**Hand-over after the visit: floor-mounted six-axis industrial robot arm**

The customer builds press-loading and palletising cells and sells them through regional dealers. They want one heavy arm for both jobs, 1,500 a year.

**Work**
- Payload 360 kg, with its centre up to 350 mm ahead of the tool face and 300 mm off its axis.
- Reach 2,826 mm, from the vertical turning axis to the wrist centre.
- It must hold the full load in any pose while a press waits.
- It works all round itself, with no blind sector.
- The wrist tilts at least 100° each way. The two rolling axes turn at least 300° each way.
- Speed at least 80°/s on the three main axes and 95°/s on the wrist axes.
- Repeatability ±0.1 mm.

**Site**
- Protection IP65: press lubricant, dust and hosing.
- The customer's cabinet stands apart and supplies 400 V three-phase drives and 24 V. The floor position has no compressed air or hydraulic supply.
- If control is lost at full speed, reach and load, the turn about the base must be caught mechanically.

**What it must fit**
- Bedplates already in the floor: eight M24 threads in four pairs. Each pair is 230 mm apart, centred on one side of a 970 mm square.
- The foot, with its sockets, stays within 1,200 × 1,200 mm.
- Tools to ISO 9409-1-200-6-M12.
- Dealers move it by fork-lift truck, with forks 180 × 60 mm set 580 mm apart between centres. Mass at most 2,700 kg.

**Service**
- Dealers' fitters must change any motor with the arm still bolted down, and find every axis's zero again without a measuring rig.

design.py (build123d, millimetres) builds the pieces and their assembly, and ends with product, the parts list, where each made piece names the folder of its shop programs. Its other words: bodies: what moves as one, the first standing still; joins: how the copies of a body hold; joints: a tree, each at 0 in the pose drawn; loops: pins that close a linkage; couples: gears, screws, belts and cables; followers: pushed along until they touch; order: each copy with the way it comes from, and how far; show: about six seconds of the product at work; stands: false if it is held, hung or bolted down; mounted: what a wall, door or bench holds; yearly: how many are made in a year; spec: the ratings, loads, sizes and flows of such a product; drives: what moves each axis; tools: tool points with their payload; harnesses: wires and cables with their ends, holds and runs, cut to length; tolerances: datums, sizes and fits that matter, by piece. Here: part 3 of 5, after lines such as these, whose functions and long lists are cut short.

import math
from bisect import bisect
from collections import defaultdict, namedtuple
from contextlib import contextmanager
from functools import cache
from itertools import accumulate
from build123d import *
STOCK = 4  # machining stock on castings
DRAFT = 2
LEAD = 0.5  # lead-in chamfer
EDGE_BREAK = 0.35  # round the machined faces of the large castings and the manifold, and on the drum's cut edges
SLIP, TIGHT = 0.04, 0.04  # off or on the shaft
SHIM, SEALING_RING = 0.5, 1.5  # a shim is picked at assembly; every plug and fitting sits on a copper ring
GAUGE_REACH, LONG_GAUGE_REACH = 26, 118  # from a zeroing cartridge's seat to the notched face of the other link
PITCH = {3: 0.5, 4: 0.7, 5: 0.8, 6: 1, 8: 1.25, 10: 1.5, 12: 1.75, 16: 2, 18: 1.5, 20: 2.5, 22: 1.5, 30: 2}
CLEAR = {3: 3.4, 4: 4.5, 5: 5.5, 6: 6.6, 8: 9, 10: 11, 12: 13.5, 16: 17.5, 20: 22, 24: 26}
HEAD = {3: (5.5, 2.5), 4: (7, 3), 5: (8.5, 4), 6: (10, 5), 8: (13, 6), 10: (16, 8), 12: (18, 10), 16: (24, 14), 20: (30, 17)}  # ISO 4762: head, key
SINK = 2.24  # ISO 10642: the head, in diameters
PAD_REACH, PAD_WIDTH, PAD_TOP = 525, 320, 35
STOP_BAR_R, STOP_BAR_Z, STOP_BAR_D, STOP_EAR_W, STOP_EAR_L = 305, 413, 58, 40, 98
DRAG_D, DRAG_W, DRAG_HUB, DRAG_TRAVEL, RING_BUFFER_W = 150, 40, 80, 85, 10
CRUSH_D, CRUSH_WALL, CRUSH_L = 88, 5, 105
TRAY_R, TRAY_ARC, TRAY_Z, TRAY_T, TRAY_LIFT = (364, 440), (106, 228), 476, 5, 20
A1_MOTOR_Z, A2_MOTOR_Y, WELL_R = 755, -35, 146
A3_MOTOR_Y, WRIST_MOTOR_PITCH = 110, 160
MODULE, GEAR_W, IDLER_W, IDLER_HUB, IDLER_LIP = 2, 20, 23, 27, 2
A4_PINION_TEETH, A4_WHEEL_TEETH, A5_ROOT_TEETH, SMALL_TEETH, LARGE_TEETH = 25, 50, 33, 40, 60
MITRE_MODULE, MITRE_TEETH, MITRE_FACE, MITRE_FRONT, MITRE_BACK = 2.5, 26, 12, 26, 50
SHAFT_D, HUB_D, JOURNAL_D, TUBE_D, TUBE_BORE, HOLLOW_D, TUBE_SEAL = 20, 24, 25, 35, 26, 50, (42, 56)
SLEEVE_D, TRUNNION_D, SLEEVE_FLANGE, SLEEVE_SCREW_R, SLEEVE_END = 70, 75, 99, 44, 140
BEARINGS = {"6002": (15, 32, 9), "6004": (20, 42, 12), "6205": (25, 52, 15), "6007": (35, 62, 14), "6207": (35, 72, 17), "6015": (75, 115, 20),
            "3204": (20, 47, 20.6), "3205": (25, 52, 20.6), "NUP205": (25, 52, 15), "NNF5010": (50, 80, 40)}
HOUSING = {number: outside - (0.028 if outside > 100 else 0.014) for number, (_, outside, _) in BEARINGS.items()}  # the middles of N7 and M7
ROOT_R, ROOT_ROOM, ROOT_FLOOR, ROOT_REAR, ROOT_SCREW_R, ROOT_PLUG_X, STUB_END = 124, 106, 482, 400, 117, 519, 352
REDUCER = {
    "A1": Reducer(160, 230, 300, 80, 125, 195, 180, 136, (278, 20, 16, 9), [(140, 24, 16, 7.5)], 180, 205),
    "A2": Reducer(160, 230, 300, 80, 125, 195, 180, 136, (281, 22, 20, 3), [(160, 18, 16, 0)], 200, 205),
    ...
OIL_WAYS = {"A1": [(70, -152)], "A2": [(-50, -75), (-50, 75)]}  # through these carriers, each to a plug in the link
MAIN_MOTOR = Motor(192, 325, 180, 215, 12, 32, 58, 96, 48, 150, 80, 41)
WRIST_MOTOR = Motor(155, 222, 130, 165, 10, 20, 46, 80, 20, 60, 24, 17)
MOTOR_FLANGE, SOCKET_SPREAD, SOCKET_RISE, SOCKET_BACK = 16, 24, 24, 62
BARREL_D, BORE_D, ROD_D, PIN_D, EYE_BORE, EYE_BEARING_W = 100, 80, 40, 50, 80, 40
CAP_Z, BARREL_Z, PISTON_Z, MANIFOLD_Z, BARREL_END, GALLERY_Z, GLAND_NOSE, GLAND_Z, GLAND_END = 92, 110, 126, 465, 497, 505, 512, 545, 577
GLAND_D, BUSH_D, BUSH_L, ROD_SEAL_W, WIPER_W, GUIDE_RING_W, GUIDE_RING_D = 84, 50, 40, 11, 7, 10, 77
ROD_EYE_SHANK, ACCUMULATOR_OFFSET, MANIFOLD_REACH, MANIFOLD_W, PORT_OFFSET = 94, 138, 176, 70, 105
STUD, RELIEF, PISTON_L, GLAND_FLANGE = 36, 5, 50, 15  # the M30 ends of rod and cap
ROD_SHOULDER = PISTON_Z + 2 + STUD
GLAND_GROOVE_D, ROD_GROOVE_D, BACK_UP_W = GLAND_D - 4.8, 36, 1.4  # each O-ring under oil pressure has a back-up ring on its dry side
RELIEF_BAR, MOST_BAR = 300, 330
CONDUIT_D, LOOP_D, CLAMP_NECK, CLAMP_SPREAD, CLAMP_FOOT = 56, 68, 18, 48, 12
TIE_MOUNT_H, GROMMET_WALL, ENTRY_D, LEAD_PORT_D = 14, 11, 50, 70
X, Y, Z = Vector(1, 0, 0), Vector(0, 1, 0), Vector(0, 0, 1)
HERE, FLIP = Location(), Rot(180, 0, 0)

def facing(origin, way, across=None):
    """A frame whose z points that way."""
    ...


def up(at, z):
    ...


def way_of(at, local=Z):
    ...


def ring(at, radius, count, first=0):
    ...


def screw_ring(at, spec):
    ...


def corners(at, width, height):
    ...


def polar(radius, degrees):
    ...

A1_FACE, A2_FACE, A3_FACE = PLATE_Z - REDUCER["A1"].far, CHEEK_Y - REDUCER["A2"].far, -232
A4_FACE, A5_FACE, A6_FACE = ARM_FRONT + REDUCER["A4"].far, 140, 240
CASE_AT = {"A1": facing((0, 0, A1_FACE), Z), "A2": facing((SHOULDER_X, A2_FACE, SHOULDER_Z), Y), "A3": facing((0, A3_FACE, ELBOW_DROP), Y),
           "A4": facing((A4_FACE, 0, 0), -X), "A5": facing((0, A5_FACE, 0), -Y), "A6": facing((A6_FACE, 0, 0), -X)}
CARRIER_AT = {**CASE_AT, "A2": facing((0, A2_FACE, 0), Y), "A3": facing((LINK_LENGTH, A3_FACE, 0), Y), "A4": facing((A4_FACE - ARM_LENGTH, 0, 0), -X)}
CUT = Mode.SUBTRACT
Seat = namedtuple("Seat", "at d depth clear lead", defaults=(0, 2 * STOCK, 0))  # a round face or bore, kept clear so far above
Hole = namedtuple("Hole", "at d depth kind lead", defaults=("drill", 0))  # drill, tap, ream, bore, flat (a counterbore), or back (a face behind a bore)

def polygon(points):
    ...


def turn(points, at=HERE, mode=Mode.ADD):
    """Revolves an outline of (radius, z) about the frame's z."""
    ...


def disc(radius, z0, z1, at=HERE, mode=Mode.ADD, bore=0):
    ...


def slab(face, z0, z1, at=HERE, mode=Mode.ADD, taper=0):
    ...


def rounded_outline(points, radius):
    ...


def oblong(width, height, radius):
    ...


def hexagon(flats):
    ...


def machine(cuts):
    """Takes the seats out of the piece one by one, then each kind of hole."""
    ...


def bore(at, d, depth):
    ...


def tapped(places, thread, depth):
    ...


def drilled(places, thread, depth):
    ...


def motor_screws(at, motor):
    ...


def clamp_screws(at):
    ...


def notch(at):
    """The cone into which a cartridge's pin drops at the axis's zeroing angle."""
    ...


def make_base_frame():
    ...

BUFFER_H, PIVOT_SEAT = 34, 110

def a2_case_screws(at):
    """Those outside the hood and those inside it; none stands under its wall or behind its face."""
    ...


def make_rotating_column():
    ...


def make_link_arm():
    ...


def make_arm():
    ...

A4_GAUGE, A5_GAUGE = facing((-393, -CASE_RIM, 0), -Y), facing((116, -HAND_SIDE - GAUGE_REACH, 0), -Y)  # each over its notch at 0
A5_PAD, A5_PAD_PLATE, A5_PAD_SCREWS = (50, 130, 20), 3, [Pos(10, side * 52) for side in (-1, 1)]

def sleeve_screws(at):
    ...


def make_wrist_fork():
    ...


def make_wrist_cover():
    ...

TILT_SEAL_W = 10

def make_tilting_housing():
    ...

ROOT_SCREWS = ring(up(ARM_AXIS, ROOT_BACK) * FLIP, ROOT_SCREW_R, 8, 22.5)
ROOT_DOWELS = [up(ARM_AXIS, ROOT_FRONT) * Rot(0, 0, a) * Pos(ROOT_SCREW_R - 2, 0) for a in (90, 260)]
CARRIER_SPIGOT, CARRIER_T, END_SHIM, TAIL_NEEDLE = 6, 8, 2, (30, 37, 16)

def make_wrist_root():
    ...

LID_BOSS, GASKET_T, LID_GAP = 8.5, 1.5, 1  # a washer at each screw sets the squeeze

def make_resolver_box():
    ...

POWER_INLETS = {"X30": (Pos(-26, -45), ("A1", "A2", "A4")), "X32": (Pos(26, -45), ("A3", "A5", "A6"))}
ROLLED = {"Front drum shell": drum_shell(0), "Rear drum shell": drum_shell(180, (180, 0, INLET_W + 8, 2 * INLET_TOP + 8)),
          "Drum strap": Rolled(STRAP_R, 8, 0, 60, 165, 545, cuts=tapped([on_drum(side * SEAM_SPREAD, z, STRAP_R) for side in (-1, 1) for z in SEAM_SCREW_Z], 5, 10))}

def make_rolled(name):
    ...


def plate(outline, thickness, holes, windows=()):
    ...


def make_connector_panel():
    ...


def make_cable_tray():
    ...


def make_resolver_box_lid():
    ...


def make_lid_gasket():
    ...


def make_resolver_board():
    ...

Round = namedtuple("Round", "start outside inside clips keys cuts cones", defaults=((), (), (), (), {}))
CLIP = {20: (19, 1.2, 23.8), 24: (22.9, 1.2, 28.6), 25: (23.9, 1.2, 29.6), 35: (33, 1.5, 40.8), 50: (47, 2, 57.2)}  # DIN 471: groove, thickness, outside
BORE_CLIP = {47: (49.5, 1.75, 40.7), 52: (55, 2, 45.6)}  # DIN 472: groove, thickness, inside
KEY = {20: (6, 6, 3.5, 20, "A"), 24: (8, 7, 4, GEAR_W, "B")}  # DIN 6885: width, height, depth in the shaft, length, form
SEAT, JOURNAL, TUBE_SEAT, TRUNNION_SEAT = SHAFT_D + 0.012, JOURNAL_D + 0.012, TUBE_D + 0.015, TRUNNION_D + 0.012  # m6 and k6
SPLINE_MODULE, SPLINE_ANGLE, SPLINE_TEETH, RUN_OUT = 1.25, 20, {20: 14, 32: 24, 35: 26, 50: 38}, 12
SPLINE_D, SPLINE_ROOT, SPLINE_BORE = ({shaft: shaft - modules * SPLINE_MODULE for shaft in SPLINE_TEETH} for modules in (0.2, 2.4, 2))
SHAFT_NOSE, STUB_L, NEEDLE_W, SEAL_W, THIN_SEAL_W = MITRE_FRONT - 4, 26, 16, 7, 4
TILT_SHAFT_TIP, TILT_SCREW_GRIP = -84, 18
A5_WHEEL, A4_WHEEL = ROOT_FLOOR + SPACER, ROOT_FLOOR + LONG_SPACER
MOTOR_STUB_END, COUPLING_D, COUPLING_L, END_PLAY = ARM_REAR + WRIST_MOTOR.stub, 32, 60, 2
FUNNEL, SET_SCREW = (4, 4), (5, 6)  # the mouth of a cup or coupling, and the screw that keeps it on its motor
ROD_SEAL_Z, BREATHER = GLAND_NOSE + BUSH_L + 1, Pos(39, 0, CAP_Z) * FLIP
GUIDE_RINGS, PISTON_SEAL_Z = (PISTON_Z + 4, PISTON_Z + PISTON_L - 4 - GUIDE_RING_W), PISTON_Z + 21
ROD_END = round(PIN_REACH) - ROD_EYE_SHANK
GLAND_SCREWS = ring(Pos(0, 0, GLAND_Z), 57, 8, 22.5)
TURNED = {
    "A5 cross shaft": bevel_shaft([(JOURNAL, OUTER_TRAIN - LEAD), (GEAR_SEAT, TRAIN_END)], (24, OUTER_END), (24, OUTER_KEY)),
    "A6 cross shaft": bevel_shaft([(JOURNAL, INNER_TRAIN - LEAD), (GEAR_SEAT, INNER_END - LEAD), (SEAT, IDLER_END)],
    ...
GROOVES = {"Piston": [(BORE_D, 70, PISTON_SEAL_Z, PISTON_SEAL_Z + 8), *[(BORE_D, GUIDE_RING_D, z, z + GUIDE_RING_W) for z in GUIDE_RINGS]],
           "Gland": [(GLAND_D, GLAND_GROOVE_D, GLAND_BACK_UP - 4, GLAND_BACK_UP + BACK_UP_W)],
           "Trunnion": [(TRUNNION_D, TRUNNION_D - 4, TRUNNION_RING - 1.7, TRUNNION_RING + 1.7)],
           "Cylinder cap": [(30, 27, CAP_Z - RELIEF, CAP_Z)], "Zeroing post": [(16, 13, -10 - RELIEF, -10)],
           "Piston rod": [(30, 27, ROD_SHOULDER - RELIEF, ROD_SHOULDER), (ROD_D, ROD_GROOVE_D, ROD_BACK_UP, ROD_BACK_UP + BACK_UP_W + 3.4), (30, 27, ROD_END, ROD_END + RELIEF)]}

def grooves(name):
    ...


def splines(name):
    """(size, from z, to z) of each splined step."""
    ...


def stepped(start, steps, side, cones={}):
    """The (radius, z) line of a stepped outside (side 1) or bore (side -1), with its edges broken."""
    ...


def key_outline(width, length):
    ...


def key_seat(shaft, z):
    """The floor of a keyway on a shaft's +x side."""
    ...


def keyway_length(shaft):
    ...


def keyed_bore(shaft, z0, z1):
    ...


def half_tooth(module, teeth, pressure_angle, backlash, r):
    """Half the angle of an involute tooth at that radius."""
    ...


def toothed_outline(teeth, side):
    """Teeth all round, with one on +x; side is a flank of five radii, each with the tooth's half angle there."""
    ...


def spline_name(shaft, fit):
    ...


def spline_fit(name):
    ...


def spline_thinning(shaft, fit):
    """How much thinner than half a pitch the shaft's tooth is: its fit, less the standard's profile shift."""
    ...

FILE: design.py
def spline_flank(shaft, fit):
    """A hub's reaches from its bore to the reference diameter, a shaft's from its root to its tip."""
    inner, outer = (SPLINE_BORE[shaft] - 0.1, shaft + 0.05) if fit == "hub" else (SPLINE_ROOT[shaft], SPLINE_D[shaft] + 0.1)
    radii = [(inner + (outer - inner) * k / 4) / 2 for k in range(5)]
    return [(r, half_tooth(SPLINE_MODULE, SPLINE_TEETH[shaft], SPLINE_ANGLE, spline_thinning(shaft, fit), r)) for r in radii]


def splined_end(shaft, z0, z1, fit):
    teeth = toothed_outline(SPLINE_TEETH[shaft], spline_flank(shaft, fit)).outer_wire()
    slab(Face(Wire.make_circle(shaft / 2 + 0.2), [teeth]), z0, z1, mode=CUT)


def splined_bore(shaft, z0, z1, funnels={}):
    turn([(0, z0), *stepped(z0, [(SPLINE_BORE[shaft], z1)], -1, funnels), (0, z1)], mode=CUT)
    slab(toothed_outline(SPLINE_TEETH[shaft], spline_flank(shaft, "hub")), z0, z1, mode=CUT)


def set_screw_hole(radius, z):
    """Through a hub, onto the tooth on +x."""
    return Hole(facing((radius, 0, z), X), SET_SCREW[0], radius - 6, "tap")


def hub_bore(shaft, z0, z1):
    (keyed_bore if shaft in KEY else splined_bore)(shaft, z0, z1)


def make_turned(name):
    spec = TURNED[name]
    end = spec.outside[-1][1]
    with BuildPart() as part:
        turn(stepped(spec.start, spec.outside, 1, spec.cones) + stepped(spec.start, spec.inside or [(0, end)], -1, spec.cones)[::-1])
        for outside, root, z0, z1 in grooves(name):
            disc(outside / 2 + 0.5, z0, z1, mode=CUT, bore=root / 2)
        for shaft, z in spec.keys:
            slab(key_outline(KEY[shaft][0], keyway_length(shaft)), 0, 6, key_seat(shaft, z), CUT)
        for spline in splines(name):
            splined_end(*spline, spline_fit(name))
        machine(spec.cuts)
    return part.part


COUPLING = Round(0, [(COUPLING_D, COUPLING_L)], [(SPLINE_BORE[SHAFT_D], COUPLING_L)], cuts=[set_screw_hole(COUPLING_D / 2, 15)],
                 cones={(SPLINE_BORE[SHAFT_D], z): FUNNEL for z in (0, COUPLING_L)})


def make_coupling():
    with BuildPart() as part:
        turn([(0, 0), *stepped(0, COUPLING.outside, 1), (0, COUPLING_L)])
        splined_bore(SHAFT_D, 0, COUPLING_L, COUPLING.cones)
        machine(COUPLING.cuts)
    return part.part


def make_sleeve_shim():
    return plate(Face(Wire.make_circle(SLEEVE_FLANGE / 2)), SHIM, [(HERE, TRUNNION_D + 1), *((at, CLEAR[5]) for at in sleeve_screws(HERE))])


# ================================================================ gears
# Hardened, with ground flanks, in an oil bath; the fastest run at 12.4 m/s. A mesh has 0.1 of play: with joints and splines, 0.07 at the flange
BACKLASH, PRESSURE_ANGLE = 0.05, 20

GEARS = {"Shaft gear": (SMALL_TEETH, HUB_D), "Tube gear": (SMALL_TEETH, TUBE_D), "A5 input gear": (LARGE_TEETH, HUB_D), "A4 input gear": (A4_WHEEL_TEETH, HOLLOW_D),
         "Pinion": (A4_PINION_TEETH, HUB_D), "A5 pinion": (A5_ROOT_TEETH, HUB_D), "A5 root gear": (A5_ROOT_TEETH, TUBE_D),  # teeth, and the shaft or bearing in it
         "Idler gear": (LARGE_TEETH, "3204"), "Small idler gear": (SMALL_TEETH, "3204"), "A6 idler gear": (LARGE_TEETH, "3205")}


def idler_outside(name):
    teeth, bearing = GEARS[name]
    return [(MODULE * (teeth + 2), IDLER_W), (BEARINGS[bearing][1] + 12, IDLER_HUB)]


def idler_bore(bearing):
    """The bearing's outer ring stands between a lip and a circlip."""
    return [(BEARINGS[bearing][1] - 6, IDLER_LIP), (HOUSING[bearing], IDLER_HUB)]


def idler_groove(bearing):
    _, outside, width = BEARINGS[bearing]
    groove, thick, _ = BORE_CLIP[outside]
    return outside, groove, IDLER_LIP + width - 0.05, IDLER_LIP + width + thick + 0.1


def flank(module, teeth, count):
    """Radii from root to tip, each with the tooth's half angle there."""
    radii = [module * (teeth / 2 + 2.25 * k / (count - 1) - 1.25) for k in range(count)]
    return [(r, half_tooth(module, teeth, PRESSURE_ANGLE, BACKLASH, r)) for r in radii]


def make_gear(name):
    teeth, inside = GEARS[name]
    with BuildPart() as part:
        slab(toothed_outline(teeth, flank(MODULE, teeth, 5)), 0, IDLER_W if inside in BEARINGS else GEAR_W)
        if inside in BEARINGS:
            turn([(0, IDLER_W), *stepped(0, idler_outside(name), 1)[-3:], (0, IDLER_HUB)])
            turn([(0, 0), *stepped(0, idler_bore(inside), -1), (0, IDLER_HUB)], mode=CUT)
            _, groove, z0, z1 = idler_groove(inside)
            disc(groove / 2, z0, z1, mode=CUT)
        else:
            hub_bore(inside, 0, GEAR_W)
    return part.part


def make_mitre_gear(shaft):
    """Its cone's apex is the origin. The hub's face is sunk to the root of the teeth, where 4.6 mm of rim stand over the larger bore."""
    cone, half = MITRE_MODULE * MITRE_TEETH / math.sqrt(2), math.sqrt(0.5)
    side = flank(MITRE_MODULE, MITRE_TEETH * math.sqrt(2), 4)
    rays = [Vector(*polar(r * half, 360 * k / MITRE_TEETH + sign * math.degrees(a) / half), (2 * cone - r) * half)
            for k in range(MITRE_TEETH) for sign in (-1, 1) for r, a in side[::-sign]]
    heel, toe, collar = cone / half, (cone - MITRE_FACE) / half, max(shaft / 2 + 3.6, 16)
    with BuildPart() as part:
        loft([polygon([p * (z / p.Z) for p in rays]) for z in (21, 38)], ruled=True)
        turn([(0, MITRE_FRONT), (toe - MITRE_FRONT, MITRE_FRONT), (toe - 22, 22), (heel - 22, 22), (heel - 37, 37), (0, 37)], mode=Mode.INTERSECT)
        turn([(0, 36), (24, 36), (24, MITRE_BACK - 3), (collar, MITRE_BACK - 1), (collar, MITRE_BACK), (0, MITRE_BACK)])
        hub_bore(shaft, MITRE_FRONT, MITRE_BACK)
    return part.part


# ================================================================ eyes and manifold of the counterbalance
Eye = namedtuple("Eye", "radius thick shank width")
EYES = {"Cylinder eye": Eye(75, 60, CAP_Z, 90), "Rod eye": Eye(70, 39, ROD_EYE_SHANK, 46)}  # the rod eye lies inside the ear


@cache
def eye_casting(eye):
    with BuildPart() as part:
        with BuildSketch() as outline:
            Circle(eye.radius)
            Rectangle(eye.shank + STOCK, eye.width, align=(Align.MIN, Align.CENTER))
            fillet([v for v in outline.vertices() if abs(abs(v.Y) - eye.width / 2) < 0.01 and v.X < eye.shank], 14)
        extrude(amount=eye.thick / 2 + 2, both=True, taper=DRAFT)
        turn([(0, -eye.thick), (35, -eye.thick), (33, 0), (35, eye.thick), (0, eye.thick)], mode=CUT)
    return part.part


def eye_cuts(eye):
    top, end = Pos(0, 0, eye.thick / 2), facing((eye.shank, 0, 0), X)
    return [*[Seat(side * top, 2 * eye.shank + 36) for side in (HERE, FLIP)], Seat(top, EYE_BORE - 6, eye.thick + 1), bore(top, EYE_BORE - 0.02, (eye.thick + EYE_BEARING_W) / 2),
            Seat(end, 126), Hole(end, 30, STUD + 5, "tap")]


def make_eye(name):
    with BuildPart() as part:
        add(eye_casting(EYES[name]))
        machine(eye_cuts(EYES[name]))
    return part.part


ACCUMULATOR_PORTS = [facing((0, side * ACCUMULATOR_OFFSET, MANIFOLD_Z), -Z) for side in (-1, 1)]
GALLERY_ENDS = [facing((0, side * MANIFOLD_REACH, GALLERY_Z), Y * side) for side in (-1, 1)]
GAUGE_PORT, FILLING_PORT = (facing((MANIFOLD_W / 2, side * PORT_OFFSET, GALLERY_Z), X) for side in (-1, 1))


def manifold_outline():
    with BuildSketch() as sketch:
        Circle(68)
        Rectangle(MANIFOLD_W, 2 * MANIFOLD_REACH)
        fillet([v for v in sketch.vertices() if abs(abs(v.X) - MANIFOLD_W / 2) < 0.01], 16)
    return sketch.face()


def manifold_cuts(honing=0):
    return [bore(Pos(0, 0, GLAND_Z), GLAND_D - honing, GLAND_Z - BARREL_END + 1), *tapped(GLAND_SCREWS, 8, 20),
            bore(Pos(0, 0, MANIFOLD_Z) * FLIP, BARREL_D + 0.1, BARREL_END - MANIFOLD_Z), *tapped(ACCUMULATOR_PORTS, 22, 17),
            *[Hole(at, 8, GALLERY_Z - MANIFOLD_Z) for at in ACCUMULATOR_PORTS], *tapped(GALLERY_ENDS, 18, 14),
            *[Hole(at, 12, MANIFOLD_REACH - GLAND_D / 2 + 2) for at in GALLERY_ENDS],
            *tapped((GAUGE_PORT, FILLING_PORT), 18, 14), *[Hole(at, 8, MANIFOLD_W / 2) for at in (GAUGE_PORT, FILLING_PORT)]]


def make_manifold():
    with BuildPart() as part:
        slab(manifold_outline(), MANIFOLD_Z, GLAND_Z)
        chamfer(part.faces().filter_by(Axis.Z).edges(), EDGE_BREAK)
        machine(manifold_cuts())
    return part.part


# ================================================================ bought: servo motors
def make_motor_housing(m):
    half, notch, cap = m.side / 2 - 3, m.circle / math.sqrt(8) - HEAD[m.screw][0] / 2 - 3, m.length - 0.3 * m.side
    quarter = [(half, -notch), (half, notch), (notch + 2, notch + 2)]
    turned = lambda points: [(Rot(0, 0, 90 * k) * Pos(*p)).position for k in range(4) for p in points]
    with BuildPart() as part:
        slab(oblong(m.side, m.side, m.side / 9), 0, MOTOR_FLANGE)
        slab(rounded_outline(turned(quarter), 5), MOTOR_FLANGE, cap)
        slab(rounded_outline(turned([(half - 1, 22 - notch), (half - 1, notch - 22)]), 16), cap, m.length - 8, taper=8)
        turn([(0, m.length - 9), (0.23 * m.side, m.length - 9), (0.2 * m.side, m.length), (0, m.length)])
        for at in ring(Pos(0, 0, m.length - 8), 0.33 * m.side, 4, 45):  # screws of the rear cap
            disc(4, 0, 3, at)
        for way in (-X, Y, -Y):  # threads for lifting eyes
            disc(5, -10, 1, facing(way * half + Z * (100 if m is MAIN_MOTOR else 150), way), CUT)
        r = (m.pilot - SLIP) / 2
        turn([(0, 0), (r, 0), (r, -3), (r - 2.4, -3), (r - 2.4, -7), (r, -7), (r, -9), (r - 1, -10), (0, -10)])
        for mouth, d in zip(motor_sockets(m), (42 if m is MAIN_MOTOR else 28, 22)):  # angled sockets for power and resolver
            disc(d / 2, -36, 0, mouth)
            slab(oblong(d - 2, min(d - 2, 26), 4), -SOCKET_RISE - 14, 2, facing(mouth.position + Z * 22, X))
        for at in motor_screws(HERE, m):
            disc(CLEAR[m.screw] / 2, 0, MOTOR_FLANGE, at, CUT)
        shaft, room = m.shaft / 2, 0.36 * m.side
        turn([(0, -10), (shaft + 0.05, -10), (shaft + 0.05, 2), (shaft + 16, 2), (shaft + 16, 18), (room, 18), (room, m.length - 58), (shaft + 16, m.length - 58),
              (shaft + 16, m.length - 16), (0, m.length - 16)], mode=CUT)
    return part.part


def motor_sockets(m):
    return [facing((m.side / 2 + SOCKET_RISE, side * SOCKET_SPREAD, m.length - SOCKET_BACK), -Z) for side in (-1, 1)]


def make_ring(bore_d, outside, z0, z1, edge=0):
    r, R = bore_d / 2, outside / 2
    with BuildPart() as part:
        if edge:
            turn([(r + edge, z0), (R - edge, z0), (R, z0 + edge), (R, z1 - edge), (R - edge, z1), (r + edge, z1), (r, z1 - edge), (r, z0 + edge)])
        else:
            disc(R, z0, z1, bore=r)
    return part.part


def make_motor_rotor(m):
    with BuildPart() as part:
        turn([(0, -m.stub), *stepped(-m.stub, [(SPLINE_D[m.shaft], -11), (m.shaft, 24), (m.rotor, m.length - 94), (m.shaft, m.length - 18)], 1), (0, m.length - 18)])
        splined_end(m.shaft, -m.stub, -11.5, "b")
    return part.part


def make_o_ring(middle_d, cord):
    with BuildPart() as part:
        Torus(middle_d / 2, cord / 2)
    return part.part


# ================================================================ bought: cycloidal reducers, each with its pair of main bearings
HOLD_FLANGE = 5  # behind the rear bearing; it preloads the pair


def main_bearing(r):
    """Outside radius and width."""
    return round(r.journal + 0.5 * (r.body - r.journal)), round(0.25 * (r.deep - 31))


def on_a4_case(places):
    return [Pos(*tuple((CASE_AT["A4"].inverse() * at).position)[:2], REDUCER["A4"].length) for at in places]


def reducer_holes(axis):
    """Holes in the case, and in the carrier."""
    r = REDUCER[axis]
    thread, flange = r.case_ring[2], screw_ring(Pos(0, 0, r.far), r.case_ring)
    case = tapped(sum(a2_case_screws(Pos(0, 0, r.far)), []), thread, r.far - r.near) if axis == "A2" else drilled(flange, thread, r.far - r.near - 1)
    if axis == "A4":
        case += tapped(on_a4_case(ROOT_SCREWS), 6, 18) + [Hole(on_a4_case(ROOT_DOWELS)[0], 6, 9, "flat")]
    places = [(at, spec[2]) for spec in r.carrier_rings for at in screw_ring(HERE, spec)]
    if axis in ("A2", "A4"):
        return case, [Hole(up(at, r.deep), CLEAR[d], r.deep + 1) for at, d in places]
    return case, [Hole(at * FLIP, d, 28 if d > 10 else 22, "tap") for at, d in places]


def make_reducer_case(axis):
    r = REDUCER[axis]
    (seat, width), body = main_bearing(r), r.body - SLIP / 2
    nose, rear = r.body + 8 if axis == "A4" else body, r.deep - HOLD_FLANGE - width
    with BuildPart() as part:
        turn([(r.carrier + 1, 11), (nose, 11), (nose, r.near), (r.flange - 1, r.near), (r.flange, r.near + 1), (r.flange, r.far - 1), (r.flange - 1, r.far), (body, r.far),
              (body, r.length - 1), (body - 1, r.length), (seat, r.length), (seat, rear), (r.journal + 1, rear), (r.journal + 1, 31 + width),
              (seat, 31 + width), (seat, 31), (r.carrier + 1, 31)])
        disc(r.body, r.far + 4, r.far + 8, mode=CUT, bore=r.body - 2.4)
        if axis == "A5":  # rear cover, with oil holes
            disc(seat + 1, r.deep + 1, r.length, bore=INPUT_D[axis] / 2 + 0.5)
            for at in ring(HERE, 78, 4):
                disc(8, r.deep, r.length, at, CUT)
        if axis == "A6":  # oil groove from the filler to its open rear
            slab(oblong(12, 12, 2), 60, r.length, facing((CASE_AT["A6"].inverse() * Pos(A6_FACE, r.body + 1)).position, Z), CUT)
        if axis == "A4":  # screws of the seal ring, the zeroing notch on its pad, and a slot for the second dowel
            pad = CARRIER_AT["A4"].inverse() * up(A4_GAUGE, -GAUGE_REACH)
            for at in ring(HERE, nose - 6, 36):
                disc(3.5, 7, 11, at)
            slab(oblong(12, 14, 2), -10, 0, pad)
            machine([notch(pad)])
            first, second = (at.position for at in on_a4_case(ROOT_DOWELS))
            slab(key_outline(6, 7.5), -9, 0, facing(second, Z, second - first), CUT)
        machine(reducer_holes(axis)[0])
    return part.part


INPUT_D = {"A1": 36, "A2": 36, "A3": 36, "A4": HOLLOW_D, "A5": 36, "A6": 36}
TUBE_SEAL_Z, PORT_RING_SEAT = 5, 2
INPUT_BEARING, END_CAP_D = (30, 55, 19, 32), 22  # bore, outside and both ends of the ball bearing that locates the A5 or A6 input; the cap over A5's end screw
# Where the screws pass through a carrier, an O-ring lies inside and one outside their circle: bores; cord, and the groove's width and depth
FACE_RINGS, FACE_CORD, FACE_GROOVE = {"A2": (285, 355), "A4": (120, 190)}, 3, (4, 2.3)
MOTOR_REACH = {"A1": A1_MOTOR_Z - A1_FACE, "A2": A2_MOTOR_Y - A2_FACE, "A3": A3_MOTOR_Y - A3_FACE}


def make_reducer_carrier(axis):
    r, inside = REDUCER[axis], INPUT_D[axis] / 2 + 0.05
    pilot, lip, rear = r.carrier - SLIP / 2, main_bearing(r)[0] - 4, r.deep - HOLD_FLANGE + SLIP
    mouth = {"A4": [(inside, 20.1), (29, 20.1), (29, 14.4), (inside, 14.4), (inside, TUBE_SEAL_Z + SEAL_W), (26, TUBE_SEAL_Z + SEAL_W), (26, 0)],
             "A5": [(inside, 14), (END_CAP_D / 2, 14), (END_CAP_D / 2, 7), (35, 7), (35, 0)]}.get(axis, [(inside, 14), (0, 14), (0, 0)])
    with BuildPart() as part:
        turn([*mouth, (pilot - 1, 0), (pilot, 1), (pilot, 10), (r.carrier - 6, 10), (r.carrier - 6, 31 - SLIP), (r.journal, 31 - SLIP),
              (r.journal, rear), (lip, rear), (lip, r.deep), (inside, r.deep)])
        for way in OIL_WAYS.get(axis, ()):
            turn([(0, 0), (10, 0), (10, PORT_RING_SEAT), (5, PORT_RING_SEAT), (5, r.deep), (0, r.deep)], Pos(*way), CUT)
        for d in FACE_RINGS.get(axis, ()):
            disc((d + FACE_CORD + FACE_GROOVE[0]) / 2, 0, FACE_GROOVE[1], mode=CUT, bore=(d + FACE_CORD - FACE_GROOVE[0]) / 2)
        if axis in ("A5", "A6"):
            disc(INPUT_BEARING[1] / 2, *INPUT_BEARING[2:], mode=CUT)
        machine(reducer_holes(axis)[1])
    return part.part


def make_reducer_input(axis):
    r, radius = REDUCER[axis], INPUT_D[axis] / 2
    with BuildPart() as part:
        if axis in MOTOR_REACH:
            end, stub = MOTOR_REACH[axis] - 12, MOTOR_REACH[axis] - MAIN_MOTOR.stub
            turn([(0, 14.5), (radius, 14.5), (radius, max(stub - 9, r.deep + 0.5)), (23, max(stub - 9, r.deep + 0.5)), (23, end), (0, end)])
            splined_bore(MAIN_MOTOR.shaft, stub - 1, end)
        elif axis == "A4":
            gear, tip = A4_FACE - A4_WHEEL, SPLINE_D[HOLLOW_D] / 2
            turn([(21, 14.5), (28, 14.5), (28, 20), (radius, 20), (radius, r.deep + 0.5), (30, r.deep + 0.5),
                  (30, gear - GEAR_W), (tip, gear - GEAR_W), (tip, gear + 4), (21, gear + 4)])
            disc(30, gear, gear + CLIP[HOLLOW_D][1] + 0.1, mode=CUT, bore=CLIP[HOLLOW_D][0] / 2)
            splined_end(HOLLOW_D, gear - GEAR_W, gear + 4, "d")
        else:
            disc(radius, 14.5, r.length)
            splined_bore(SHAFT_D, A5_FACE + TILT_SHAFT_TIP if axis == "A5" else 43.5, r.length)
            disc(radius, *INPUT_BEARING[2:], mode=CUT, bore=INPUT_BEARING[0] / 2)
        if axis == "A5":
            disc(5.5, 0, A5_FACE + TILT_SHAFT_TIP - TILT_SCREW_GRIP, mode=CUT)
            disc(CLEAR[6] / 2, 0, r.length, mode=CUT)
    return part.part


# ================================================================ bought: drive shafts with a tripod joint at each end
CUP_NECK, CUP_END, BALL_R, ROLLER_D = 22, 54, 13, 8
JOINT_REAR, JOINT_FRONT = MOTOR_STUB_END + CUP_NECK + 0.5, STUB_END - CUP_NECK - 0.5
CUP_SCREW = set_screw_hole(18, 38)
JOINT_SPAN, PLUNGE = 632, 1  # the joints plunge, so one length serves both; the shaft's head keeps the front cup on its spline
SHAFT_ENDS = (HERE, Pos(0, 0, JOINT_SPAN) * FLIP)


def make_tripod_cup():
    with BuildPart() as part:
        turn([(BALL_R + 0.05, -8), (22, -8), (22, 16), (18, 24), (18, CUP_END), (0, CUP_END), (0, BALL_R + PLUNGE), (BALL_R + 0.05, BALL_R + PLUNGE)])
        for track in ring(HERE, 14, 3):
            slab(oblong(12, ROLLER_D + 0.1, 0.5), -8, 10, track, CUT)
        splined_bore(SHAFT_D, CUP_NECK, CUP_END, {(SPLINE_BORE[SHAFT_D], CUP_END): FUNNEL})
        machine([CUP_SCREW])
    return part.part


def make_tripod_shaft():
    with BuildPart() as part:
        disc(10, 0, JOINT_SPAN)
        for end in SHAFT_ENDS:
            with Locations(end * Rot(0, 0, 60)):
                Sphere(BALL_R)
            with Locations(*ring(end, 15, 3)):
                Sphere(ROLLER_D / 2)
    return part.part


def make_tripod_boot():
    folds = [(23.2, 1), (23.2, 13), (17, 18), (21, 23), (14, 28), (17, 33), (10, 38), (10, 46)]
    with BuildPart() as part:
        turn(folds + [(r + 2, z) for r, z in folds[::-1]])
    return part.part


# ================================================================ bought: fasteners and fittings
def make_cap_screw(thread, length):
    head, key = HEAD[thread]
    with BuildPart() as part:
        turn([(0, -length), (thread / 2, -length), (thread / 2, 0), (head / 2, 0), (head / 2, 0.9 * thread), (head / 2 - 0.1 * thread, thread), (0, thread)])
        slab(hexagon(key), 0.45 * thread, thread, mode=CUT)
    return part.part


def make_button_screw(thread, length):
    with BuildPart() as part:
        turn([(0, -length), (thread / 2, -length), (thread / 2, 0), (0.88 * thread, 0), (0.88 * thread, 0.08 * thread), (0.72 * thread, 0.34 * thread),
              (0.4 * thread, 0.55 * thread), (0, 0.55 * thread)])
        slab(hexagon(0.62 * thread), 0.15 * thread, thread, mode=CUT)
    return part.part


def make_hexagon_part(thread, length, flats, height, collar=0, top=()):
    """A bolt, plug or fitting: thread, collar, hexagon, and a turned top."""
    with BuildPart() as part:
        slab(hexagon(flats), 0, height)
        disc(thread / 2, -length, 0)
        if collar:
            disc(collar / 2, 0, 3)
        if top:
            turn([(0, height), *top, (0, top[-1][1])])
    return part.part


def make_socket_plug():
    with BuildPart() as part:
        turn([(0, -12), (9, -12), (9, 0), (11.5, 0), (11.5, 3.5), (11, 4), (0, 4)])
        slab(hexagon(8), -3.5, 4, mode=CUT)
    return part.part


def make_cartridge(reach):
    with BuildPart() as part:
        slab(hexagon(14), 0, 6)
        turn([(0, 1.5 - reach), (2, 3.5 - reach), (2, -10), (5, -10), (5, 1), (6.5, 1), (6.5, 14), (5, 16), (0, 16)])
    return part.part


def make_shaft_seal(shaft, outside, width):
    """Its lip is at z = 0, toward the oil."""
    r, R, wall = shaft / 2 - 0.2, outside / 2 + 0.05, min(1.5, (outside - shaft) / 8)
    with BuildPart() as part:
        turn([(R, 0), (R, width), (r + 0.7, width), (r + 0.7, 0.5 * width), (r, 0.2 * width), (r + 0.7, 0), (r + 0.7 + wall, 0), (r + 0.7 + wall, width - wall),
              (R - wall, width - wall), (R - wall, 0)])
    return part.part


def make_end_cap():
    r = END_CAP_D / 2 + 0.05
    with BuildPart() as part:
        turn([(0, 0), (r, 0), (r, SEAL_W - 1), (r - LEAD, SEAL_W), (r - 1.5, SEAL_W), (r - 1.5, 1.5), (0, 1.5)])
    return part.part


def make_set_screw(thread, length):
    with BuildPart() as part:
        turn([(0, -length), (0.35 * thread, -length), (thread / 2, 0.15 * thread - length), (thread / 2, 0), (0, 0)])
        slab(hexagon(thread / 2), -0.4 * thread, 0, mode=CUT)
    return part.part


def make_countersunk_screw(thread, length):
    with BuildPart() as part:
        turn([(0, -length), (thread / 2, -length), (thread / 2, (1 - SINK) * thread / 2), (SINK * thread / 2, 0), (0, 0)])
        slab(hexagon(0.6 * thread), -0.4 * thread, 0, mode=CUT)
    return part.part


def make_nut():
    with BuildPart() as part:
        slab(hexagon(13), 0, 6.8)
        disc(4, 0, 6.8, mode=CUT)
    return part.part


def make_key(shaft):
    width, height, _, length, form = KEY[shaft]
    with BuildPart() as part:
        slab(key_outline(width, length) if form == "A" else Face.make_rect(length, width), 0, height)
    return part.part


def make_circlip(groove, thick, edge):
    inside, outside = sorted((groove, edge))
    with BuildPart() as part:
        disc(outside / 2, 0, thick, bore=inside / 2)
        slab(polygon([(0, 0), polar(outside, 170), polar(outside, 190)]), 0, thick, mode=CUT)
    return part.part


def make_bearing_ring(size, inner):
    d, outside, width = size
    land, seat, edge = d / 2 + 0.16 * (outside - d) + (0 if inner else 0.03), (d if inner else outside) / 2, 0.6 if inner else -0.6
    floor = land - 0.06 * (outside - d)
    with BuildPart() as part:
        turn([(seat + edge, 0), (seat, 0.6), (seat, width - 0.6), (seat + edge, width),
              (land, width), (land, 0.75 * width), (floor, 0.6 * width), (floor, 0.4 * width), (land, 0.25 * width), (land, 0)])
    return part.part


def make_closing_cap(d):
    r = d / 2
    with BuildPart() as part:
        barbs = [point for z in (-1.5, -5, -8.5) for point in ((r - 0.3, z), (1.025 * r, z))]
        turn([(0, 5), (0.6 * r, 4.5), (r + 4, 2.5), (r + 5, 0), (r - 0.3, 0), *barbs, (r - 1, -12), (r - 3, -12), (r - 3, 0), (0, 2)])
    return part.part


def make_buffer():
    with BuildPart() as part:
        slab(oblong(40, 40, 4), 0, BUFFER_H)
        turn([(0, 0), (4.5, 0), (4.5, 12), (7.5, 12), (7.5, BUFFER_H), (0, BUFFER_H)], mode=CUT)
    return part.part


def make_pad_buffer():
    width, length, height = A5_PAD
    with BuildPart() as part:
        slab(oblong(width, length, 20), 0, height)
        for at in A5_PAD_SCREWS:
            disc(CLEAR[6] / 2, 0, height, at, CUT)
            disc(6, A5_PAD_PLATE, height, at, CUT)
    return part.part


def make_conduit_clamp(hole, conduit=CONDUIT_D):
    r = conduit / 2
    middle = facing((0, 0, CLAMP_NECK + r), X)
    with BuildPart() as part:
        slab(oblong(36, 2 * CLAMP_SPREAD + 22, 8), 0, CLAMP_FOOT)
        slab(oblong(32, 50, 4), 0, CLAMP_NECK + r)
        rim = min(r + 9, CLAMP_SPREAD - 8)
        turn([(0, -20), (rim, -20), (rim, -12), (rim - 2, -12), (rim - 2, 12), (rim, 12), (rim, 20), (0, 20)], middle)
        disc(r, -20, 20, middle, CUT)
        for at in clamp_screws(HERE):
            disc(hole / 2, 0, CLAMP_FOOT, at, CUT)
    return part.part


def make_tie_mount():
    with BuildPart() as part:
        slab(oblong(30, 20, 4), 0, TIE_MOUNT_H)
        slab(oblong(9, 30, 1), 8, 11, mode=CUT)
        turn([(0, 0), (CLEAR[5] / 2, 0), (CLEAR[5] / 2, 3), (5, 3), (5, TIE_MOUNT_H), (0, TIE_MOUNT_H)], mode=CUT)
    return part.part


def make_grommet(hole, bundle):
    r, inside = hole / 2, bundle / 2
    with BuildPart() as part:
        turn([(inside, -GROMMET_WALL - 3), (r + 3, -GROMMET_WALL - 3), (r + 3, -GROMMET_WALL), (r, -GROMMET_WALL), (r, 0), (r + 5, 0), (r + 5, 4), (19, 9), (inside, 9)])
    return part.part


def make_power_inlet():
    with BuildPart() as part:
        slab(oblong(44, 141, 4), 0, 5)
        slab(oblong(43, 120, 5), 5, 29)
        slab(oblong(35, 112, 3), 12, 29, mode=CUT)
        slab(oblong(34, 110, 3), -22, 0)
        for at in corners(HERE, 32, 130):
            disc(CLEAR[4] / 2, 0, 5, at, CUT)
    return part.part


def make_data_inlet():
    with BuildPart() as part:
        slab(oblong(37, 37, 4), 0, 5)
        turn([(0, -16), (13, -16), (13, 24), (10, 24), (10, 10), (0, 10)])
        for at in corners(HERE, 28, 28):
            disc(CLEAR[4] / 2, 0, 5, at, CUT)
    return part.part


# ================================================================ bought: hydraulics
def make_accumulator():
    with BuildPart() as part:
        with BuildSketch(Plane.XZ) as shell:
            Polygon((0, 14), (82, 14), (82, 268), (0, 268), align=None)
            fillet(shell.vertices().group_by(Axis.X)[-1], 66)
        revolve(axis=Axis.Z)
        slab(hexagon(41), 0, 15)
        disc(11, -14, 0)
        disc(17, 267, 282)
        with BuildSketch(Plane.XZ) as room:
            Polygon((0, 23), (73, 23), (73, 259), (0, 259), align=None)
            fillet(room.vertices().group_by(Axis.X)[-1], 57)
        revolve(axis=Axis.Z, mode=CUT)
        disc(5, -14, 24, mode=CUT)
    return part.part


def make_guide_ring():
    with BuildPart() as part:
        disc((BORE_D - SLIP) / 2, 0.15, GUIDE_RING_W - 0.15, bore=GUIDE_RING_D / 2)
        slab(Face.make_rect(10, 3), 0, GUIDE_RING_W, Pos(BORE_D / 2, 0), CUT)
    return part.part


def make_back_up_ring(bore_d, outside):
    with BuildPart() as part:
        disc(outside / 2, 0, BACK_UP_W, bore=bore_d / 2)
        slab(Face.make_rect(10, 10), -0.1, 0.1, Pos(outside / 2, 0, BACK_UP_W / 2) * Rot(30, 0, 0), CUT)  # scarf cut
    return part.part


def make_rod_bush():
    with BuildPart() as part:
        turn(stepped(0, [(BUSH_D + TIGHT, BUSH_L)], 1) + stepped(0, [(ROD_D + SLIP, BUSH_L)], -1)[::-1])
        disc(1.5, 0, BUSH_L, Pos(ROD_D / 2, 0), CUT)
    return part.part


def make_bellows():
    folds = [(40, 0), (40, 12), (52, 17), (40, 24), (49, 31), (35, 38), (42, 45), (28, 52), (33, 58), (23.2, 64), (23.2, 70)]
    with BuildPart() as part:
        turn(folds + [(r - 3, z) for r, z in folds[::-1]])
    return part.part


# ================================================================ list of pieces
ORANGE, BLACK = "#ee7020 paint", "black paint"
PIECES, SHAPES = {}, {}


def made(name, material, finish, maker, *sizes, **words):
    PIECES[name] = {"folder": name.lower().replace(" ", "_"), "material": material, "finish": finish, **words}
    SHAPES[name] = lambda: maker(*sizes)


def bought(name, sold_as, finish, maker, *sizes, **words):
    PIECES[name] = {"bought": sold_as, "finish": finish, **words}
    SHAPES[name] = lambda: maker(*sizes)


def female(holes):
    return [{"male": False, "d": h.d, "pitch": PITCH[h.d], "from": h.at.position, "to": up(h.at, -h.depth).position} for h in holes if getattr(h, "kind", "") == "tap"]


def male(d, z0, z1):
    return [{"male": True, "d": d, "pitch": PITCH[d], "from": [0, 0, z0], "to": [0, 0, z1]}]


made("Base frame", "ductile iron", ORANGE, make_base_frame)
made("Rotating column", "ductile iron", ORANGE, make_rotating_column)
made("Link arm", "ductile iron", ORANGE, make_link_arm)
made("Arm", "aluminium A356", ORANGE, make_arm)
made("Wrist root", "ductile iron", "cast iron", make_wrist_root)
made("Wrist fork", "ductile iron", ORANGE, make_wrist_fork)
made("Wrist cover", "aluminium A356", ORANGE, make_wrist_cover)
made("Tilting housing", "ductile iron", ORANGE, make_tilting_housing)
made("Resolver box", "aluminium A356", BLACK, make_resolver_box)
made("Resolver box lid", "aluminium 5052-H32", BLACK, make_resolver_box_lid)
made("Resolver board", "FR4", "green plastic", make_resolver_board)
made("Lid gasket", "foam", "black rubber", make_lid_gasket)
for piece in ROLLED:
    made(piece, "mild steel S235", "blackened steel" if piece == "Drum strap" else BLACK, make_rolled, piece)
made("Connector panel", "mild steel S235", "zinc steel", make_connector_panel)
made("Cable tray", "mild steel S235", "zinc steel", make_cable_tray)
made("Sleeve shim", "steel DC01", "steel", make_sleeve_shim)
made("Coupling", "alloy steel 42CrMo4", "steel", make_coupling)
made("Manifold", "structural steel S355", BLACK, make_manifold)
for piece in EYES:
    made(piece, "ductile iron", BLACK, make_eye, piece, threads=female(eye_cuts(EYES[piece])))
for piece in GEARS:
    made(piece, "case-hardening steel 16MnCr5", "steel", make_gear, piece)
for grade, look, names in [
        ("alloy steel 42CrMo4", "steel", [name for name in TURNED if name.endswith(("shaft", "tube"))] + ["Idler pin", "Trunnion"]),
        ("steel C45", "steel", ["Bevel sleeve", "Seal carrier", "Spacer", "Long spacer", "Idler spacer", "Tube spacer", "Piston"]),
        ("alloy steel 42CrMo4", "blackened steel", ["Tool flange", "Pivot pin", "Ear pin", "Stop bar"]), ("mild steel S235", "blackened steel", ["Crush tube"]),
        ("steel C45", "blackened steel", ["Pivot cap", "Gland", "Drag stop", "Zeroing post"]), ("steel C45", ORANGE, ["A5 plate"]),
        ("structural steel S355", BLACK, ["Cylinder barrel", "Cylinder cap"]), ("alloy steel 42CrMo4", "chrome", ["Piston rod"])]:
    for piece in names:
        made(piece, grade, look, make_turned, piece)
PIECES["Cylinder cap"]["threads"] = male(30, CAP_Z - STUD, CAP_Z - RELIEF)
PIECES["Zeroing post"]["threads"] = male(16, TURNED["Zeroing post"].start, GROOVES["Zeroing post"][0][2])
PIECES["Piston rod"]["threads"] = male(30, ROD_SHOULDER - STUD, ROD_SHOULDER - RELIEF) + male(30, ROD_END + STUD, ROD_END + RELIEF)
PIECES["Piston"]["threads"] = female(tapped([Pos(0, 0, ROD_SHOULDER)], 30, ROD_SHOULDER - PISTON_Z))

MOTORS = {"Main motor": MAIN_MOTOR, "Wrist motor": WRIST_MOTOR}
for piece, m in MOTORS.items():
    unit, grams = f"AC servo motor {m.side} mm flange, 400 V, {m.rated} N m, 3000 rpm, with resolver and 24 V brake {m.brake} N m", 10 * m.kg
    unit += f", shaft {spline_name(m.shaft, 'b')}"
    bought(f"{piece} housing", unit, BLACK, make_motor_housing, m, material="aluminium", grams=31 * grams)
    bought(f"{piece} stator", unit, "copper", make_ring, m.rotor + 2, 0.72 * m.side, 18, m.length - 90, material="steel", grams=22 * grams)
    bought(f"{piece} rotor", unit, "steel", make_motor_rotor, m, material="steel", grams=37 * grams)
    bought(f"{piece} brake", unit, "zinc steel", make_ring, m.shaft + 1, 0.72 * m.side, m.length - 86, m.length - 58, material="steel", grams=7 * grams)
    bought(f"{piece} resolver", unit, "brass", make_ring, m.shaft + 1, m.shaft + 32, m.length - 36, m.length - 16, material="steel", grams=grams)
    bought(f"{piece} bearing", unit, "steel", make_ring, m.shaft + 0.06, m.shaft + 32, 0, 16, material="steel", grams=grams)
    bought(f"{piece} O-ring", f"ORING {m.pilot - 5}x3", "black rubber", make_o_ring, m.pilot - 2.4, 3, material="rubber NBR")
for axis, r in REDUCER.items():
    unit = f"{axis} two-stage cycloidal reducer {r.ratio}:1, {2 * r.flange} mm, with angular-contact main bearings"
    unit += ", input " + (spline_name(HOLLOW_D, "d") if axis == "A4" else spline_name(MAIN_MOTOR.shaft if axis in MOTOR_REACH else SHAFT_D, "hub"))
    (seat, width), (case_holes, carrier_holes), grams = main_bearing(r), reducer_holes(axis), 10 * r.kg
    bought(f"{axis} reducer case", unit, ORANGE, make_reducer_case, axis, material="steel", grams=38 * grams, threads=female(case_holes))
    bought(f"{axis} reducer carrier", unit, "blackened steel", make_reducer_carrier, axis, material="steel", grams=54 * grams, threads=female(carrier_holes))
    bought(f"{axis} reducer input", unit, "steel", make_reducer_input, axis, material="steel", grams={"A1": 2100, "A2": 1300, "A3": 2400}.get(axis, 600))
    bought(f"{axis} main bearing", unit, "steel", make_ring, 2 * r.journal + 0.06, 2 * seat, 0, width, material="steel", grams=3 * grams)
    bought(f"{axis} output seal", unit, "#5a3a28 plastic", make_ring, 2 * r.carrier - 13.8, 2 * r.carrier + 2, 12, 24, material="rubber FKM", grams=r.carrier)
    bought(f"{axis} case O-ring", unit, "black rubber", make_o_ring, 2 * r.body - 2.4, 3, material="rubber NBR")
    if axis in ("A5", "A6"):
        bought(f"{axis} input bearing", unit, "steel", make_ring, INPUT_BEARING[0] + 0.06, *INPUT_BEARING[1:], material="steel", grams=110)
unit = f"drive shaft with two captive plunging tripod joints, 100 N m, bores {spline_name(SHAFT_D, 'hub')}"
bought("Tripod cup", unit, "blackened steel", make_tripod_cup, material="steel", grams=420, threads=female([CUP_SCREW]))
bought("Tripod shaft", unit, "blackened steel", make_tripod_shaft, material="steel", grams=1750)
bought("Tripod boot", unit, "black plastic", make_tripod_boot, material="polyester", grams=16)
for d in (SHAFT_D, TUBE_D):
    bought(f"Bevel gear {d}", f"hardened and ground mitre gear, module {MITRE_MODULE}, {MITRE_TEETH} teeth, bore {f'{d}, keyed' if d in KEY else spline_name(d, 'hub')}",
           "steel", make_mitre_gear, d, material="steel", grams=350)

# The wrist's bearings are open and run in its oil. The most loaded, the A6 cross shaft's upper NUP205 (C 32 kN, C0 27), takes 2.8 kN rated and 8.5 at peak
for number, size in BEARINGS.items():
    kind = {"6": "ball bearing", "3": "double-row angular-contact ball bearing", "N": "roller bearing"}[number[0]]
    unit = f"BEARING {number}" if number in ("6002", "6004", "6205") else f"{'sealed ' * (number == 'NNF5010')}{kind} {number}{' C3' * (number == '6015')}, {size[0]} x {size[1]} x {size[2]}"
    for half in ("inner", "outer"):
        bought(f"Bearing {number} {half} ring", unit, "steel", make_bearing_ring, size, half == "inner", material="steel")

bought("Needle bearing", "drawn-cup needle bearing HK2016", "steel", make_ring, SEAT + 0.05, TUBE_BORE, 0, NEEDLE_W, 0.5, material="steel", grams=19)
bought("Tail needle bearing", "drawn-cup needle bearing HK3016", "steel", make_ring, TAIL_NEEDLE[0] + 0.05, TAIL_NEEDLE[1], 0, TAIL_NEEDLE[2], 0.5,
       material="steel", grams=32)
for size in ((20, 26, THIN_SEAL_W), (20, 35, SEAL_W), (25, 52, SEAL_W), (35, 52, SEAL_W), (*TUBE_SEAL, SEAL_W), (75, 115, TILT_SEAL_W)):
    bought("Shaft seal {}x{}".format(*size), "radial shaft seal {} x {} x {}, FKM".format(*size), "#5a3a28 plastic", make_shaft_seal, *size, material="rubber FKM")
bought("Sealing cap", f"rubber-cased bore sealing cap {END_CAP_D} x {SEAL_W}", "black rubber", make_end_cap, material="rubber NBR")
for piece, size in (("Nose shim", (15, 20, SHIM)), ("Tube shim", (35, 45, SHIM)), ("End shim", (32, 42, END_SHIM))):
    bought(piece, "shim washer {} x {} x {}, picked in steps of 0.05".format(*size), "steel", make_ring, size[0] + 0.1, size[1] - 0.2, 0, size[2], material="steel")
for d in CLIP:
    bought(f"Circlip {d}", f"retaining clip (circlip) DIN 471 {d} x {CLIP[d][1]}", "blackened steel", make_circlip, *CLIP[d], material="spring steel", flexible=True)
for d, size in BORE_CLIP.items():
    bought(f"Bore circlip {d}", f"retaining clip (circlip) DIN 472 {d} x {size[1]}", "blackened steel", make_circlip, *size, material="spring steel", flexible=True)
KEY_PIECE = {shaft: f"Key {width}x{height}x{length}" for shaft, (width, height, _, length, _) in KEY.items()}
for d, (width, height, _, length, form) in KEY.items():
    bought(KEY_PIECE[d], f"parallel key DIN 6885 {form} {width} x {height} x {length}", "steel", make_key, d, material="steel")

# Cap screws are 12.9, and go 1.5 to 2 d into the arm's A356-T6; those in oil or on turning pieces and the rod's threads go in with a locking sealant
for piece, thread, length, look in [
        ("A1 case screw", 16, 70, None), ("A1 carrier screw", 16, 65, None), ("A2 case screw", 20, 70, ORANGE), ("A2 carrier screw", 16, 160, None),
        ("A3 case screw", 16, 65, ORANGE), ("A3 carrier screw", 12, 60, ORANGE), ("A4 case screw", 10, 30, None), ("A4 carrier screw", 10, 110, None),
        ("A5 carrier screw", 10, 55, ORANGE), ("Tool flange screw", 10, 50, None), ("Wrist case screw", 8, 35, ORANGE), ("Wrist root screw", 6, 80, None),
        ("Main motor screw", 12, 35, "zinc steel"), ("Wrist motor screw", 10, 35, None), ("Sleeve screw", 5, 16, None), ("Cover screw", 6, 30, None),
        ("Clamp screw", 8, 25, None), ("Gland screw", 8, 30, None), ("Holder screw", 8, 35, ORANGE), ("Ear screw", 8, 20, None), ("Pivot screw", 16, 35, "zinc steel"),
        ("Buffer screw", 8, 25, None), ("Panel screw", 6, 16, None), ("Inlet screw", 4, 10, None), ("Board screw", 3, 8, None),
        ("Earth screw", 8, 16, "zinc steel"), ("Tilt shaft screw", 6, 30, None), ("A5 buffer screw", 6, 16, ORANGE)]:
    bought(piece, f"ISO4762 M{thread}x{length}", look or "blackened steel", make_cap_screw, thread, length)
bought("Drum screw", "ISO7380 M8x16", "zinc steel", make_button_screw, 8, 16)
bought("Lid screw", "ISO7380 M5x12", "blackened steel", make_button_screw, 5, 12)
bought("Set screw", "ISO4026 M{}x{}".format(*SET_SCREW), "blackened steel", make_set_screw, *SET_SCREW)
bought("Tray screw", "ISO10642 M5x35", "zinc steel", make_countersunk_screw, 5, 35)
bought("Tray spacer", f"steel spacer sleeve 14 x 5.3 x {TRAY_LIFT}", "zinc steel", make_ring, 5.3, 14, 0, TRAY_LIFT, material="steel")
bought("Floor bolt", "floor bolt M24 x 65, 8.8", "zinc steel", make_hexagon_part, 24, PAD_TOP + 3, 36, 15, material="steel")
bought("Floor washer", "ISO7089 M24", "blackened steel", make_ring, 25, 44, 0, 4)
bought("Lid washer", "ISO7089 M5", "zinc steel", make_ring, 5.3, 10, 0, LID_GAP)
bought("Earth bolt", "ISO4017 M8x30", "zinc steel", make_hexagon_part, 8, 30, 13, 5.3)
bought("Earth nut", "ISO4032 M8", "zinc steel", make_nut)
bought("Dowel", "ISO2338 6x16", "steel", make_ring, 0, 6, 0, 16)
bought("Oil plug", "magnetic screw plug DIN 908 M18 x 1.5", ORANGE, make_socket_plug, material="steel", threads=male(18, 0, -12))
bought("Relief valve", f"safety relief valve M18 x 1.5, ISO 4126-1, set and sealed at {RELIEF_BAR} bar", "blackened steel", make_hexagon_part, 18, 12, 22, 10, 26,
       [(9, 10), (9, 26), (7, 28)], material="steel", threads=male(18, 0, -12))  # at the gallery's lower end: it blows off downward
bought("Bleed valve", "bleed valve M18 x 1.5, 400 bar, with cap", "zinc steel", make_hexagon_part, 18, 12, 19, 10, 25, [(6, 10), (6, 28), (4, 30)], material="steel",
       threads=male(18, 0, -12))
for d, outside in ((18, 24), (22, 29)):
    bought(f"Sealing washer {d}", f"copper sealing washer DIN 7603 A {d} x {outside} x {SEALING_RING}", "copper", make_ring, d + 0.2, outside, 0, SEALING_RING, material="copper")
bought("Breather", "sintered breather filter M8", "brass", make_hexagon_part, 8, 6, 11, 4, 0, [(5, 4), (4, 16)], material="brass", threads=male(8, 0, -6))
for piece, reach in (("Zeroing cartridge", GAUGE_REACH), ("Long zeroing cartridge", LONG_GAUGE_REACH)):
    bought(piece, f"zeroing gauge cartridge M10 with cap, pin for {reach} mm", "zinc steel", make_cartridge, reach, material="steel", threads=male(10, 0, -10))
bought("Pressure gauge", "pressure gauge 63 mm, 0 to 400 bar, rear port M18 x 1.5", "white paint", make_hexagon_part, 18, 12, 22, 12, 0,
       [(31, 12), (31, 34), (34, 35), (34, 40), (29, 40), (29, 38)], material="stainless steel 304", grams=210, threads=male(18, 0, -12))
bought("Filling valve", "filling valve M18 x 1.5, 400 bar, with cap", "zinc steel", make_hexagon_part, 18, 12, 32, 14, 44, [(12, 14), (12, 30), (9, 33)], material="steel",
       threads=male(18, 0, -12))
bought("Accumulator", f"diaphragm accumulator 2.8 l, {MOST_BAR} bar, nitrogen, port M22 x 1.5", BLACK, make_accumulator, material="steel", grams=9500, threads=male(22, 0, -14))
bought("Piston seal", "piston seal 80 x 70 x 8, polyurethane", "#2060a0 plastic", make_ring, 70, BORE_D + 1.6, PISTON_SEAL_Z + 0.5, PISTON_SEAL_Z + 7.5, 1.5, material="TPU")
bought("Guide ring", "split piston guide ring 80 x 77 x 9.7, bronze-filled PTFE", "#6b5a40 plastic", make_guide_ring, material="PTFE", flexible=True)
bought("Rod seal", "rod seal 40 x 50 x 11, polyurethane", "#2060a0 plastic", make_ring, ROD_D - 1.6, BUSH_D + 0.1, ROD_SEAL_Z, ROD_SEAL_Z + ROD_SEAL_W, 1.5, material="TPU")
bought("Rod bush", "bronze bush ISO 4379 40 x 50 x 40, with oil groove", "brass", make_rod_bush, material="phosphor bronze")
bought("Rod wiper", "cased wiper seal 40 x 50 x 7, polyurethane", "#2060a0 plastic", make_shaft_seal, ROD_D, BUSH_D, WIPER_W, material="TPU")
bought("Gland O-ring", "ORING 79x3", "black rubber", make_o_ring, GLAND_D - 2.4, 3, material="rubber NBR")
bought("Trunnion O-ring", "ORING 71x2.5", "black rubber", make_o_ring, TRUNNION_D - 2, 2.5, material="rubber NBR")
bought("Port O-ring", "ORING 15x2.5", "black rubber", make_o_ring, 17.5, 2.5, material="rubber NBR")
for d in sum(FACE_RINGS.values(), ()):
    bought(f"Face O-ring {d}", f"ORING {d}x{FACE_CORD}", "black rubber", make_o_ring, d + FACE_CORD, FACE_CORD, material="rubber NBR")
bought("Rod O-ring", "ORING 36x2.5", "black rubber", make_o_ring, ROD_D - 2, 2.5, material="rubber NBR")
for piece, root, outside in (("Gland back-up ring", GLAND_GROOVE_D, GLAND_D), ("Rod back-up ring", ROD_GROOVE_D, ROD_D)):
    bought(piece, f"scarf-cut back-up ring {root:g} x {outside} x {BACK_UP_W}, PTFE", "white plastic", make_back_up_ring, root, outside, material="PTFE", flexible=True)
bought("Bellows", "rod bellows 76 / 40", "black rubber", make_bellows, material="rubber NBR")  # a dust boot over the wiper; it stays on the gland
bought("Buffer", "polyurethane stop buffer 40 x 40 x 34 on a steel plate", "white plastic", make_buffer, material="TPU", grams=90)
bought("A1 buffer", "polyurethane ring buffer 88 x 57 x 10", "white plastic", make_ring, STOP_BAR_D - 1, CRUSH_D, 0, RING_BUFFER_W, 1, material="TPU", grams=40)
bought("A5 buffer", "polyurethane stop buffer {} x {} x {}, 95 Shore A, on a steel plate".format(*A5_PAD), ORANGE, make_pad_buffer, material="TPU", grams=260)
bought("Arm cap", "ribbed closing cap 80", "black plastic", make_closing_cap, 80, material="TPE")
bought("Link cap", "ribbed closing cap 46", "black plastic", make_closing_cap, 46, material="TPE")
bought("Port cap", "ribbed closing cap 32", "black plastic", make_closing_cap, 32, material="TPE")
bought("Loop clamp", "split conduit clamp NW 52 with strain relief", "black plastic", make_conduit_clamp, CLEAR[8], LOOP_D, material="PA6-GF30")
bought("Conduit clamp", "split conduit clamp NW 42 with strain relief", "black plastic", make_conduit_clamp, CLEAR[8], material="PA6-GF30")
bought("Conduit holder", "split conduit clamp NW 42 with strain relief and M8 inserts", "black plastic", make_conduit_clamp, 8, material="PA6-GF30",
       threads=female(tapped(clamp_screws(FLIP), 8, CLAMP_FOOT)))
bought("Tie mount", "screw-on cable tie mount 30 x 20", "black plastic", make_tie_mount, material="PA6")
for piece, hole, bundle in (("Box grommet", ENTRY_D, 21), ("Hood grommet", LEAD_PORT_D, 25)):
    bought(piece, f"split cable entry grommet {hole}", "black rubber", make_grommet, hole, bundle, material="rubber EPDM")
for name, (_, axes) in POWER_INLETS.items():
    main = sum(axis in MOTOR_REACH for axis in axes)
    modules = f"{2 * main} of 2 x 70 A, {len(axes) - main} of 4 x 40 A, 1 of 6 x 16 A" + ", 1 blank" * (main == 1)
    bought(f"Power inlet {name}", f"heavy-duty modular bulkhead connector size 24B with coding pins and one side lever, modules: {modules}", "aluminium", make_power_inlet,
           material="aluminium", grams=420)
bought("Data inlet", "M23 flange connector, 12 contacts", "zinc steel", make_data_inlet, material="brass", grams=70)

# ================================================================ copies, in the order in which they are fitted
PLACES, BODIES, JOINS, ORDER = defaultdict(list), defaultdict(list), [], []
BENCHES = [ORDER]


def copy_of(piece, body, at):
    PLACES[piece].append(at)
    BODIES[body].append(name := f"{piece}-{len(PLACES[piece])}")
    return name


def step(names, at=None, travel=0, **words):
    """Brings copies in along a frame's z: from above it, or with a negative travel from below."""
    way = {"from": way_of(at) * math.copysign(1, travel), "travel": abs(travel)} if travel else {}
    BENCHES[-1].append({"put": names, **way, **words})


def fit(piece, body, at, travel=0, pressed=None, **words):
    step([name := copy_of(piece, body, at)], at, travel, **words)
    if pressed:
        JOINS.append([name, pressed, "press"])
    return name


def fit_all(piece, body, frame, places, lift=0, travel=None):
    """Screws and fittings that all come from one side."""
    places = [frame * up(at, lift) for at in places]
    step([copy_of(piece, body, at) for at in places], places[0], travel or int(PIECES[piece]["bought"].rpartition("x")[2]) + 2)


@contextmanager
def bench(group, at=None, travel=0, **words):
    """What is built aside, and then brought in as one."""
    BENCHES.append([])
    yield
    steps = BENCHES.pop()
    BENCHES[-1].append({"group": group, "steps": steps})
    step([f"@{group}"], at, travel, **words)


def fit_reducer(axis, case_body, carrier_body, at, travel, input_turn=0, carrier_at=None):
    r, carrier_at = REDUCER[axis], carrier_at or at
    with bench(f"{axis} reducer", at, travel):
        step([copy_of(f"{axis} reducer case", case_body, at), carrier := copy_of(f"{axis} reducer carrier", carrier_body, carrier_at),
              copy_of(f"{axis} reducer input", f"{axis} input", at * Rot(0, 0, input_turn)), copy_of(f"{axis} output seal", case_body, at),
              copy_of(f"{axis} case O-ring", case_body, up(at, r.far + 6)), *([copy_of(f"{axis} input bearing", carrier_body, at)] if axis in ("A5", "A6") else []),
              *[copy_of(f"{axis} main bearing", case_body, up(at, z)) for z in (31, r.deep - HOLD_FLANGE - main_bearing(r)[1])]])
        for way in OIL_WAYS.get(axis, ()):
            fit("Port O-ring", carrier_body, carrier_at * Pos(*way, PORT_RING_SEAT / 2), -10)
        for d in FACE_RINGS.get(axis, ()):
            fit(f"Face O-ring {d}", carrier_body, up(carrier_at, FACE_GROOVE[1] / 2), -10)
        if axis == "A4":
            fit("Shaft seal 35x52", carrier_body, up(at, TUBE_SEAL_Z + SEAL_W) * FLIP, 20, pressed=carrier)


def fit_sealed(piece, body, at, thread=18, travel=30):
    """A plug or fitting on its copper washer."""
    fit(f"Sealing washer {thread}", body, at, travel)
    fit(piece, body, up(at, SEALING_RING), travel)


DRIVEN_BY, MOTOR_AT, LAST_RING = {}, {}, {}
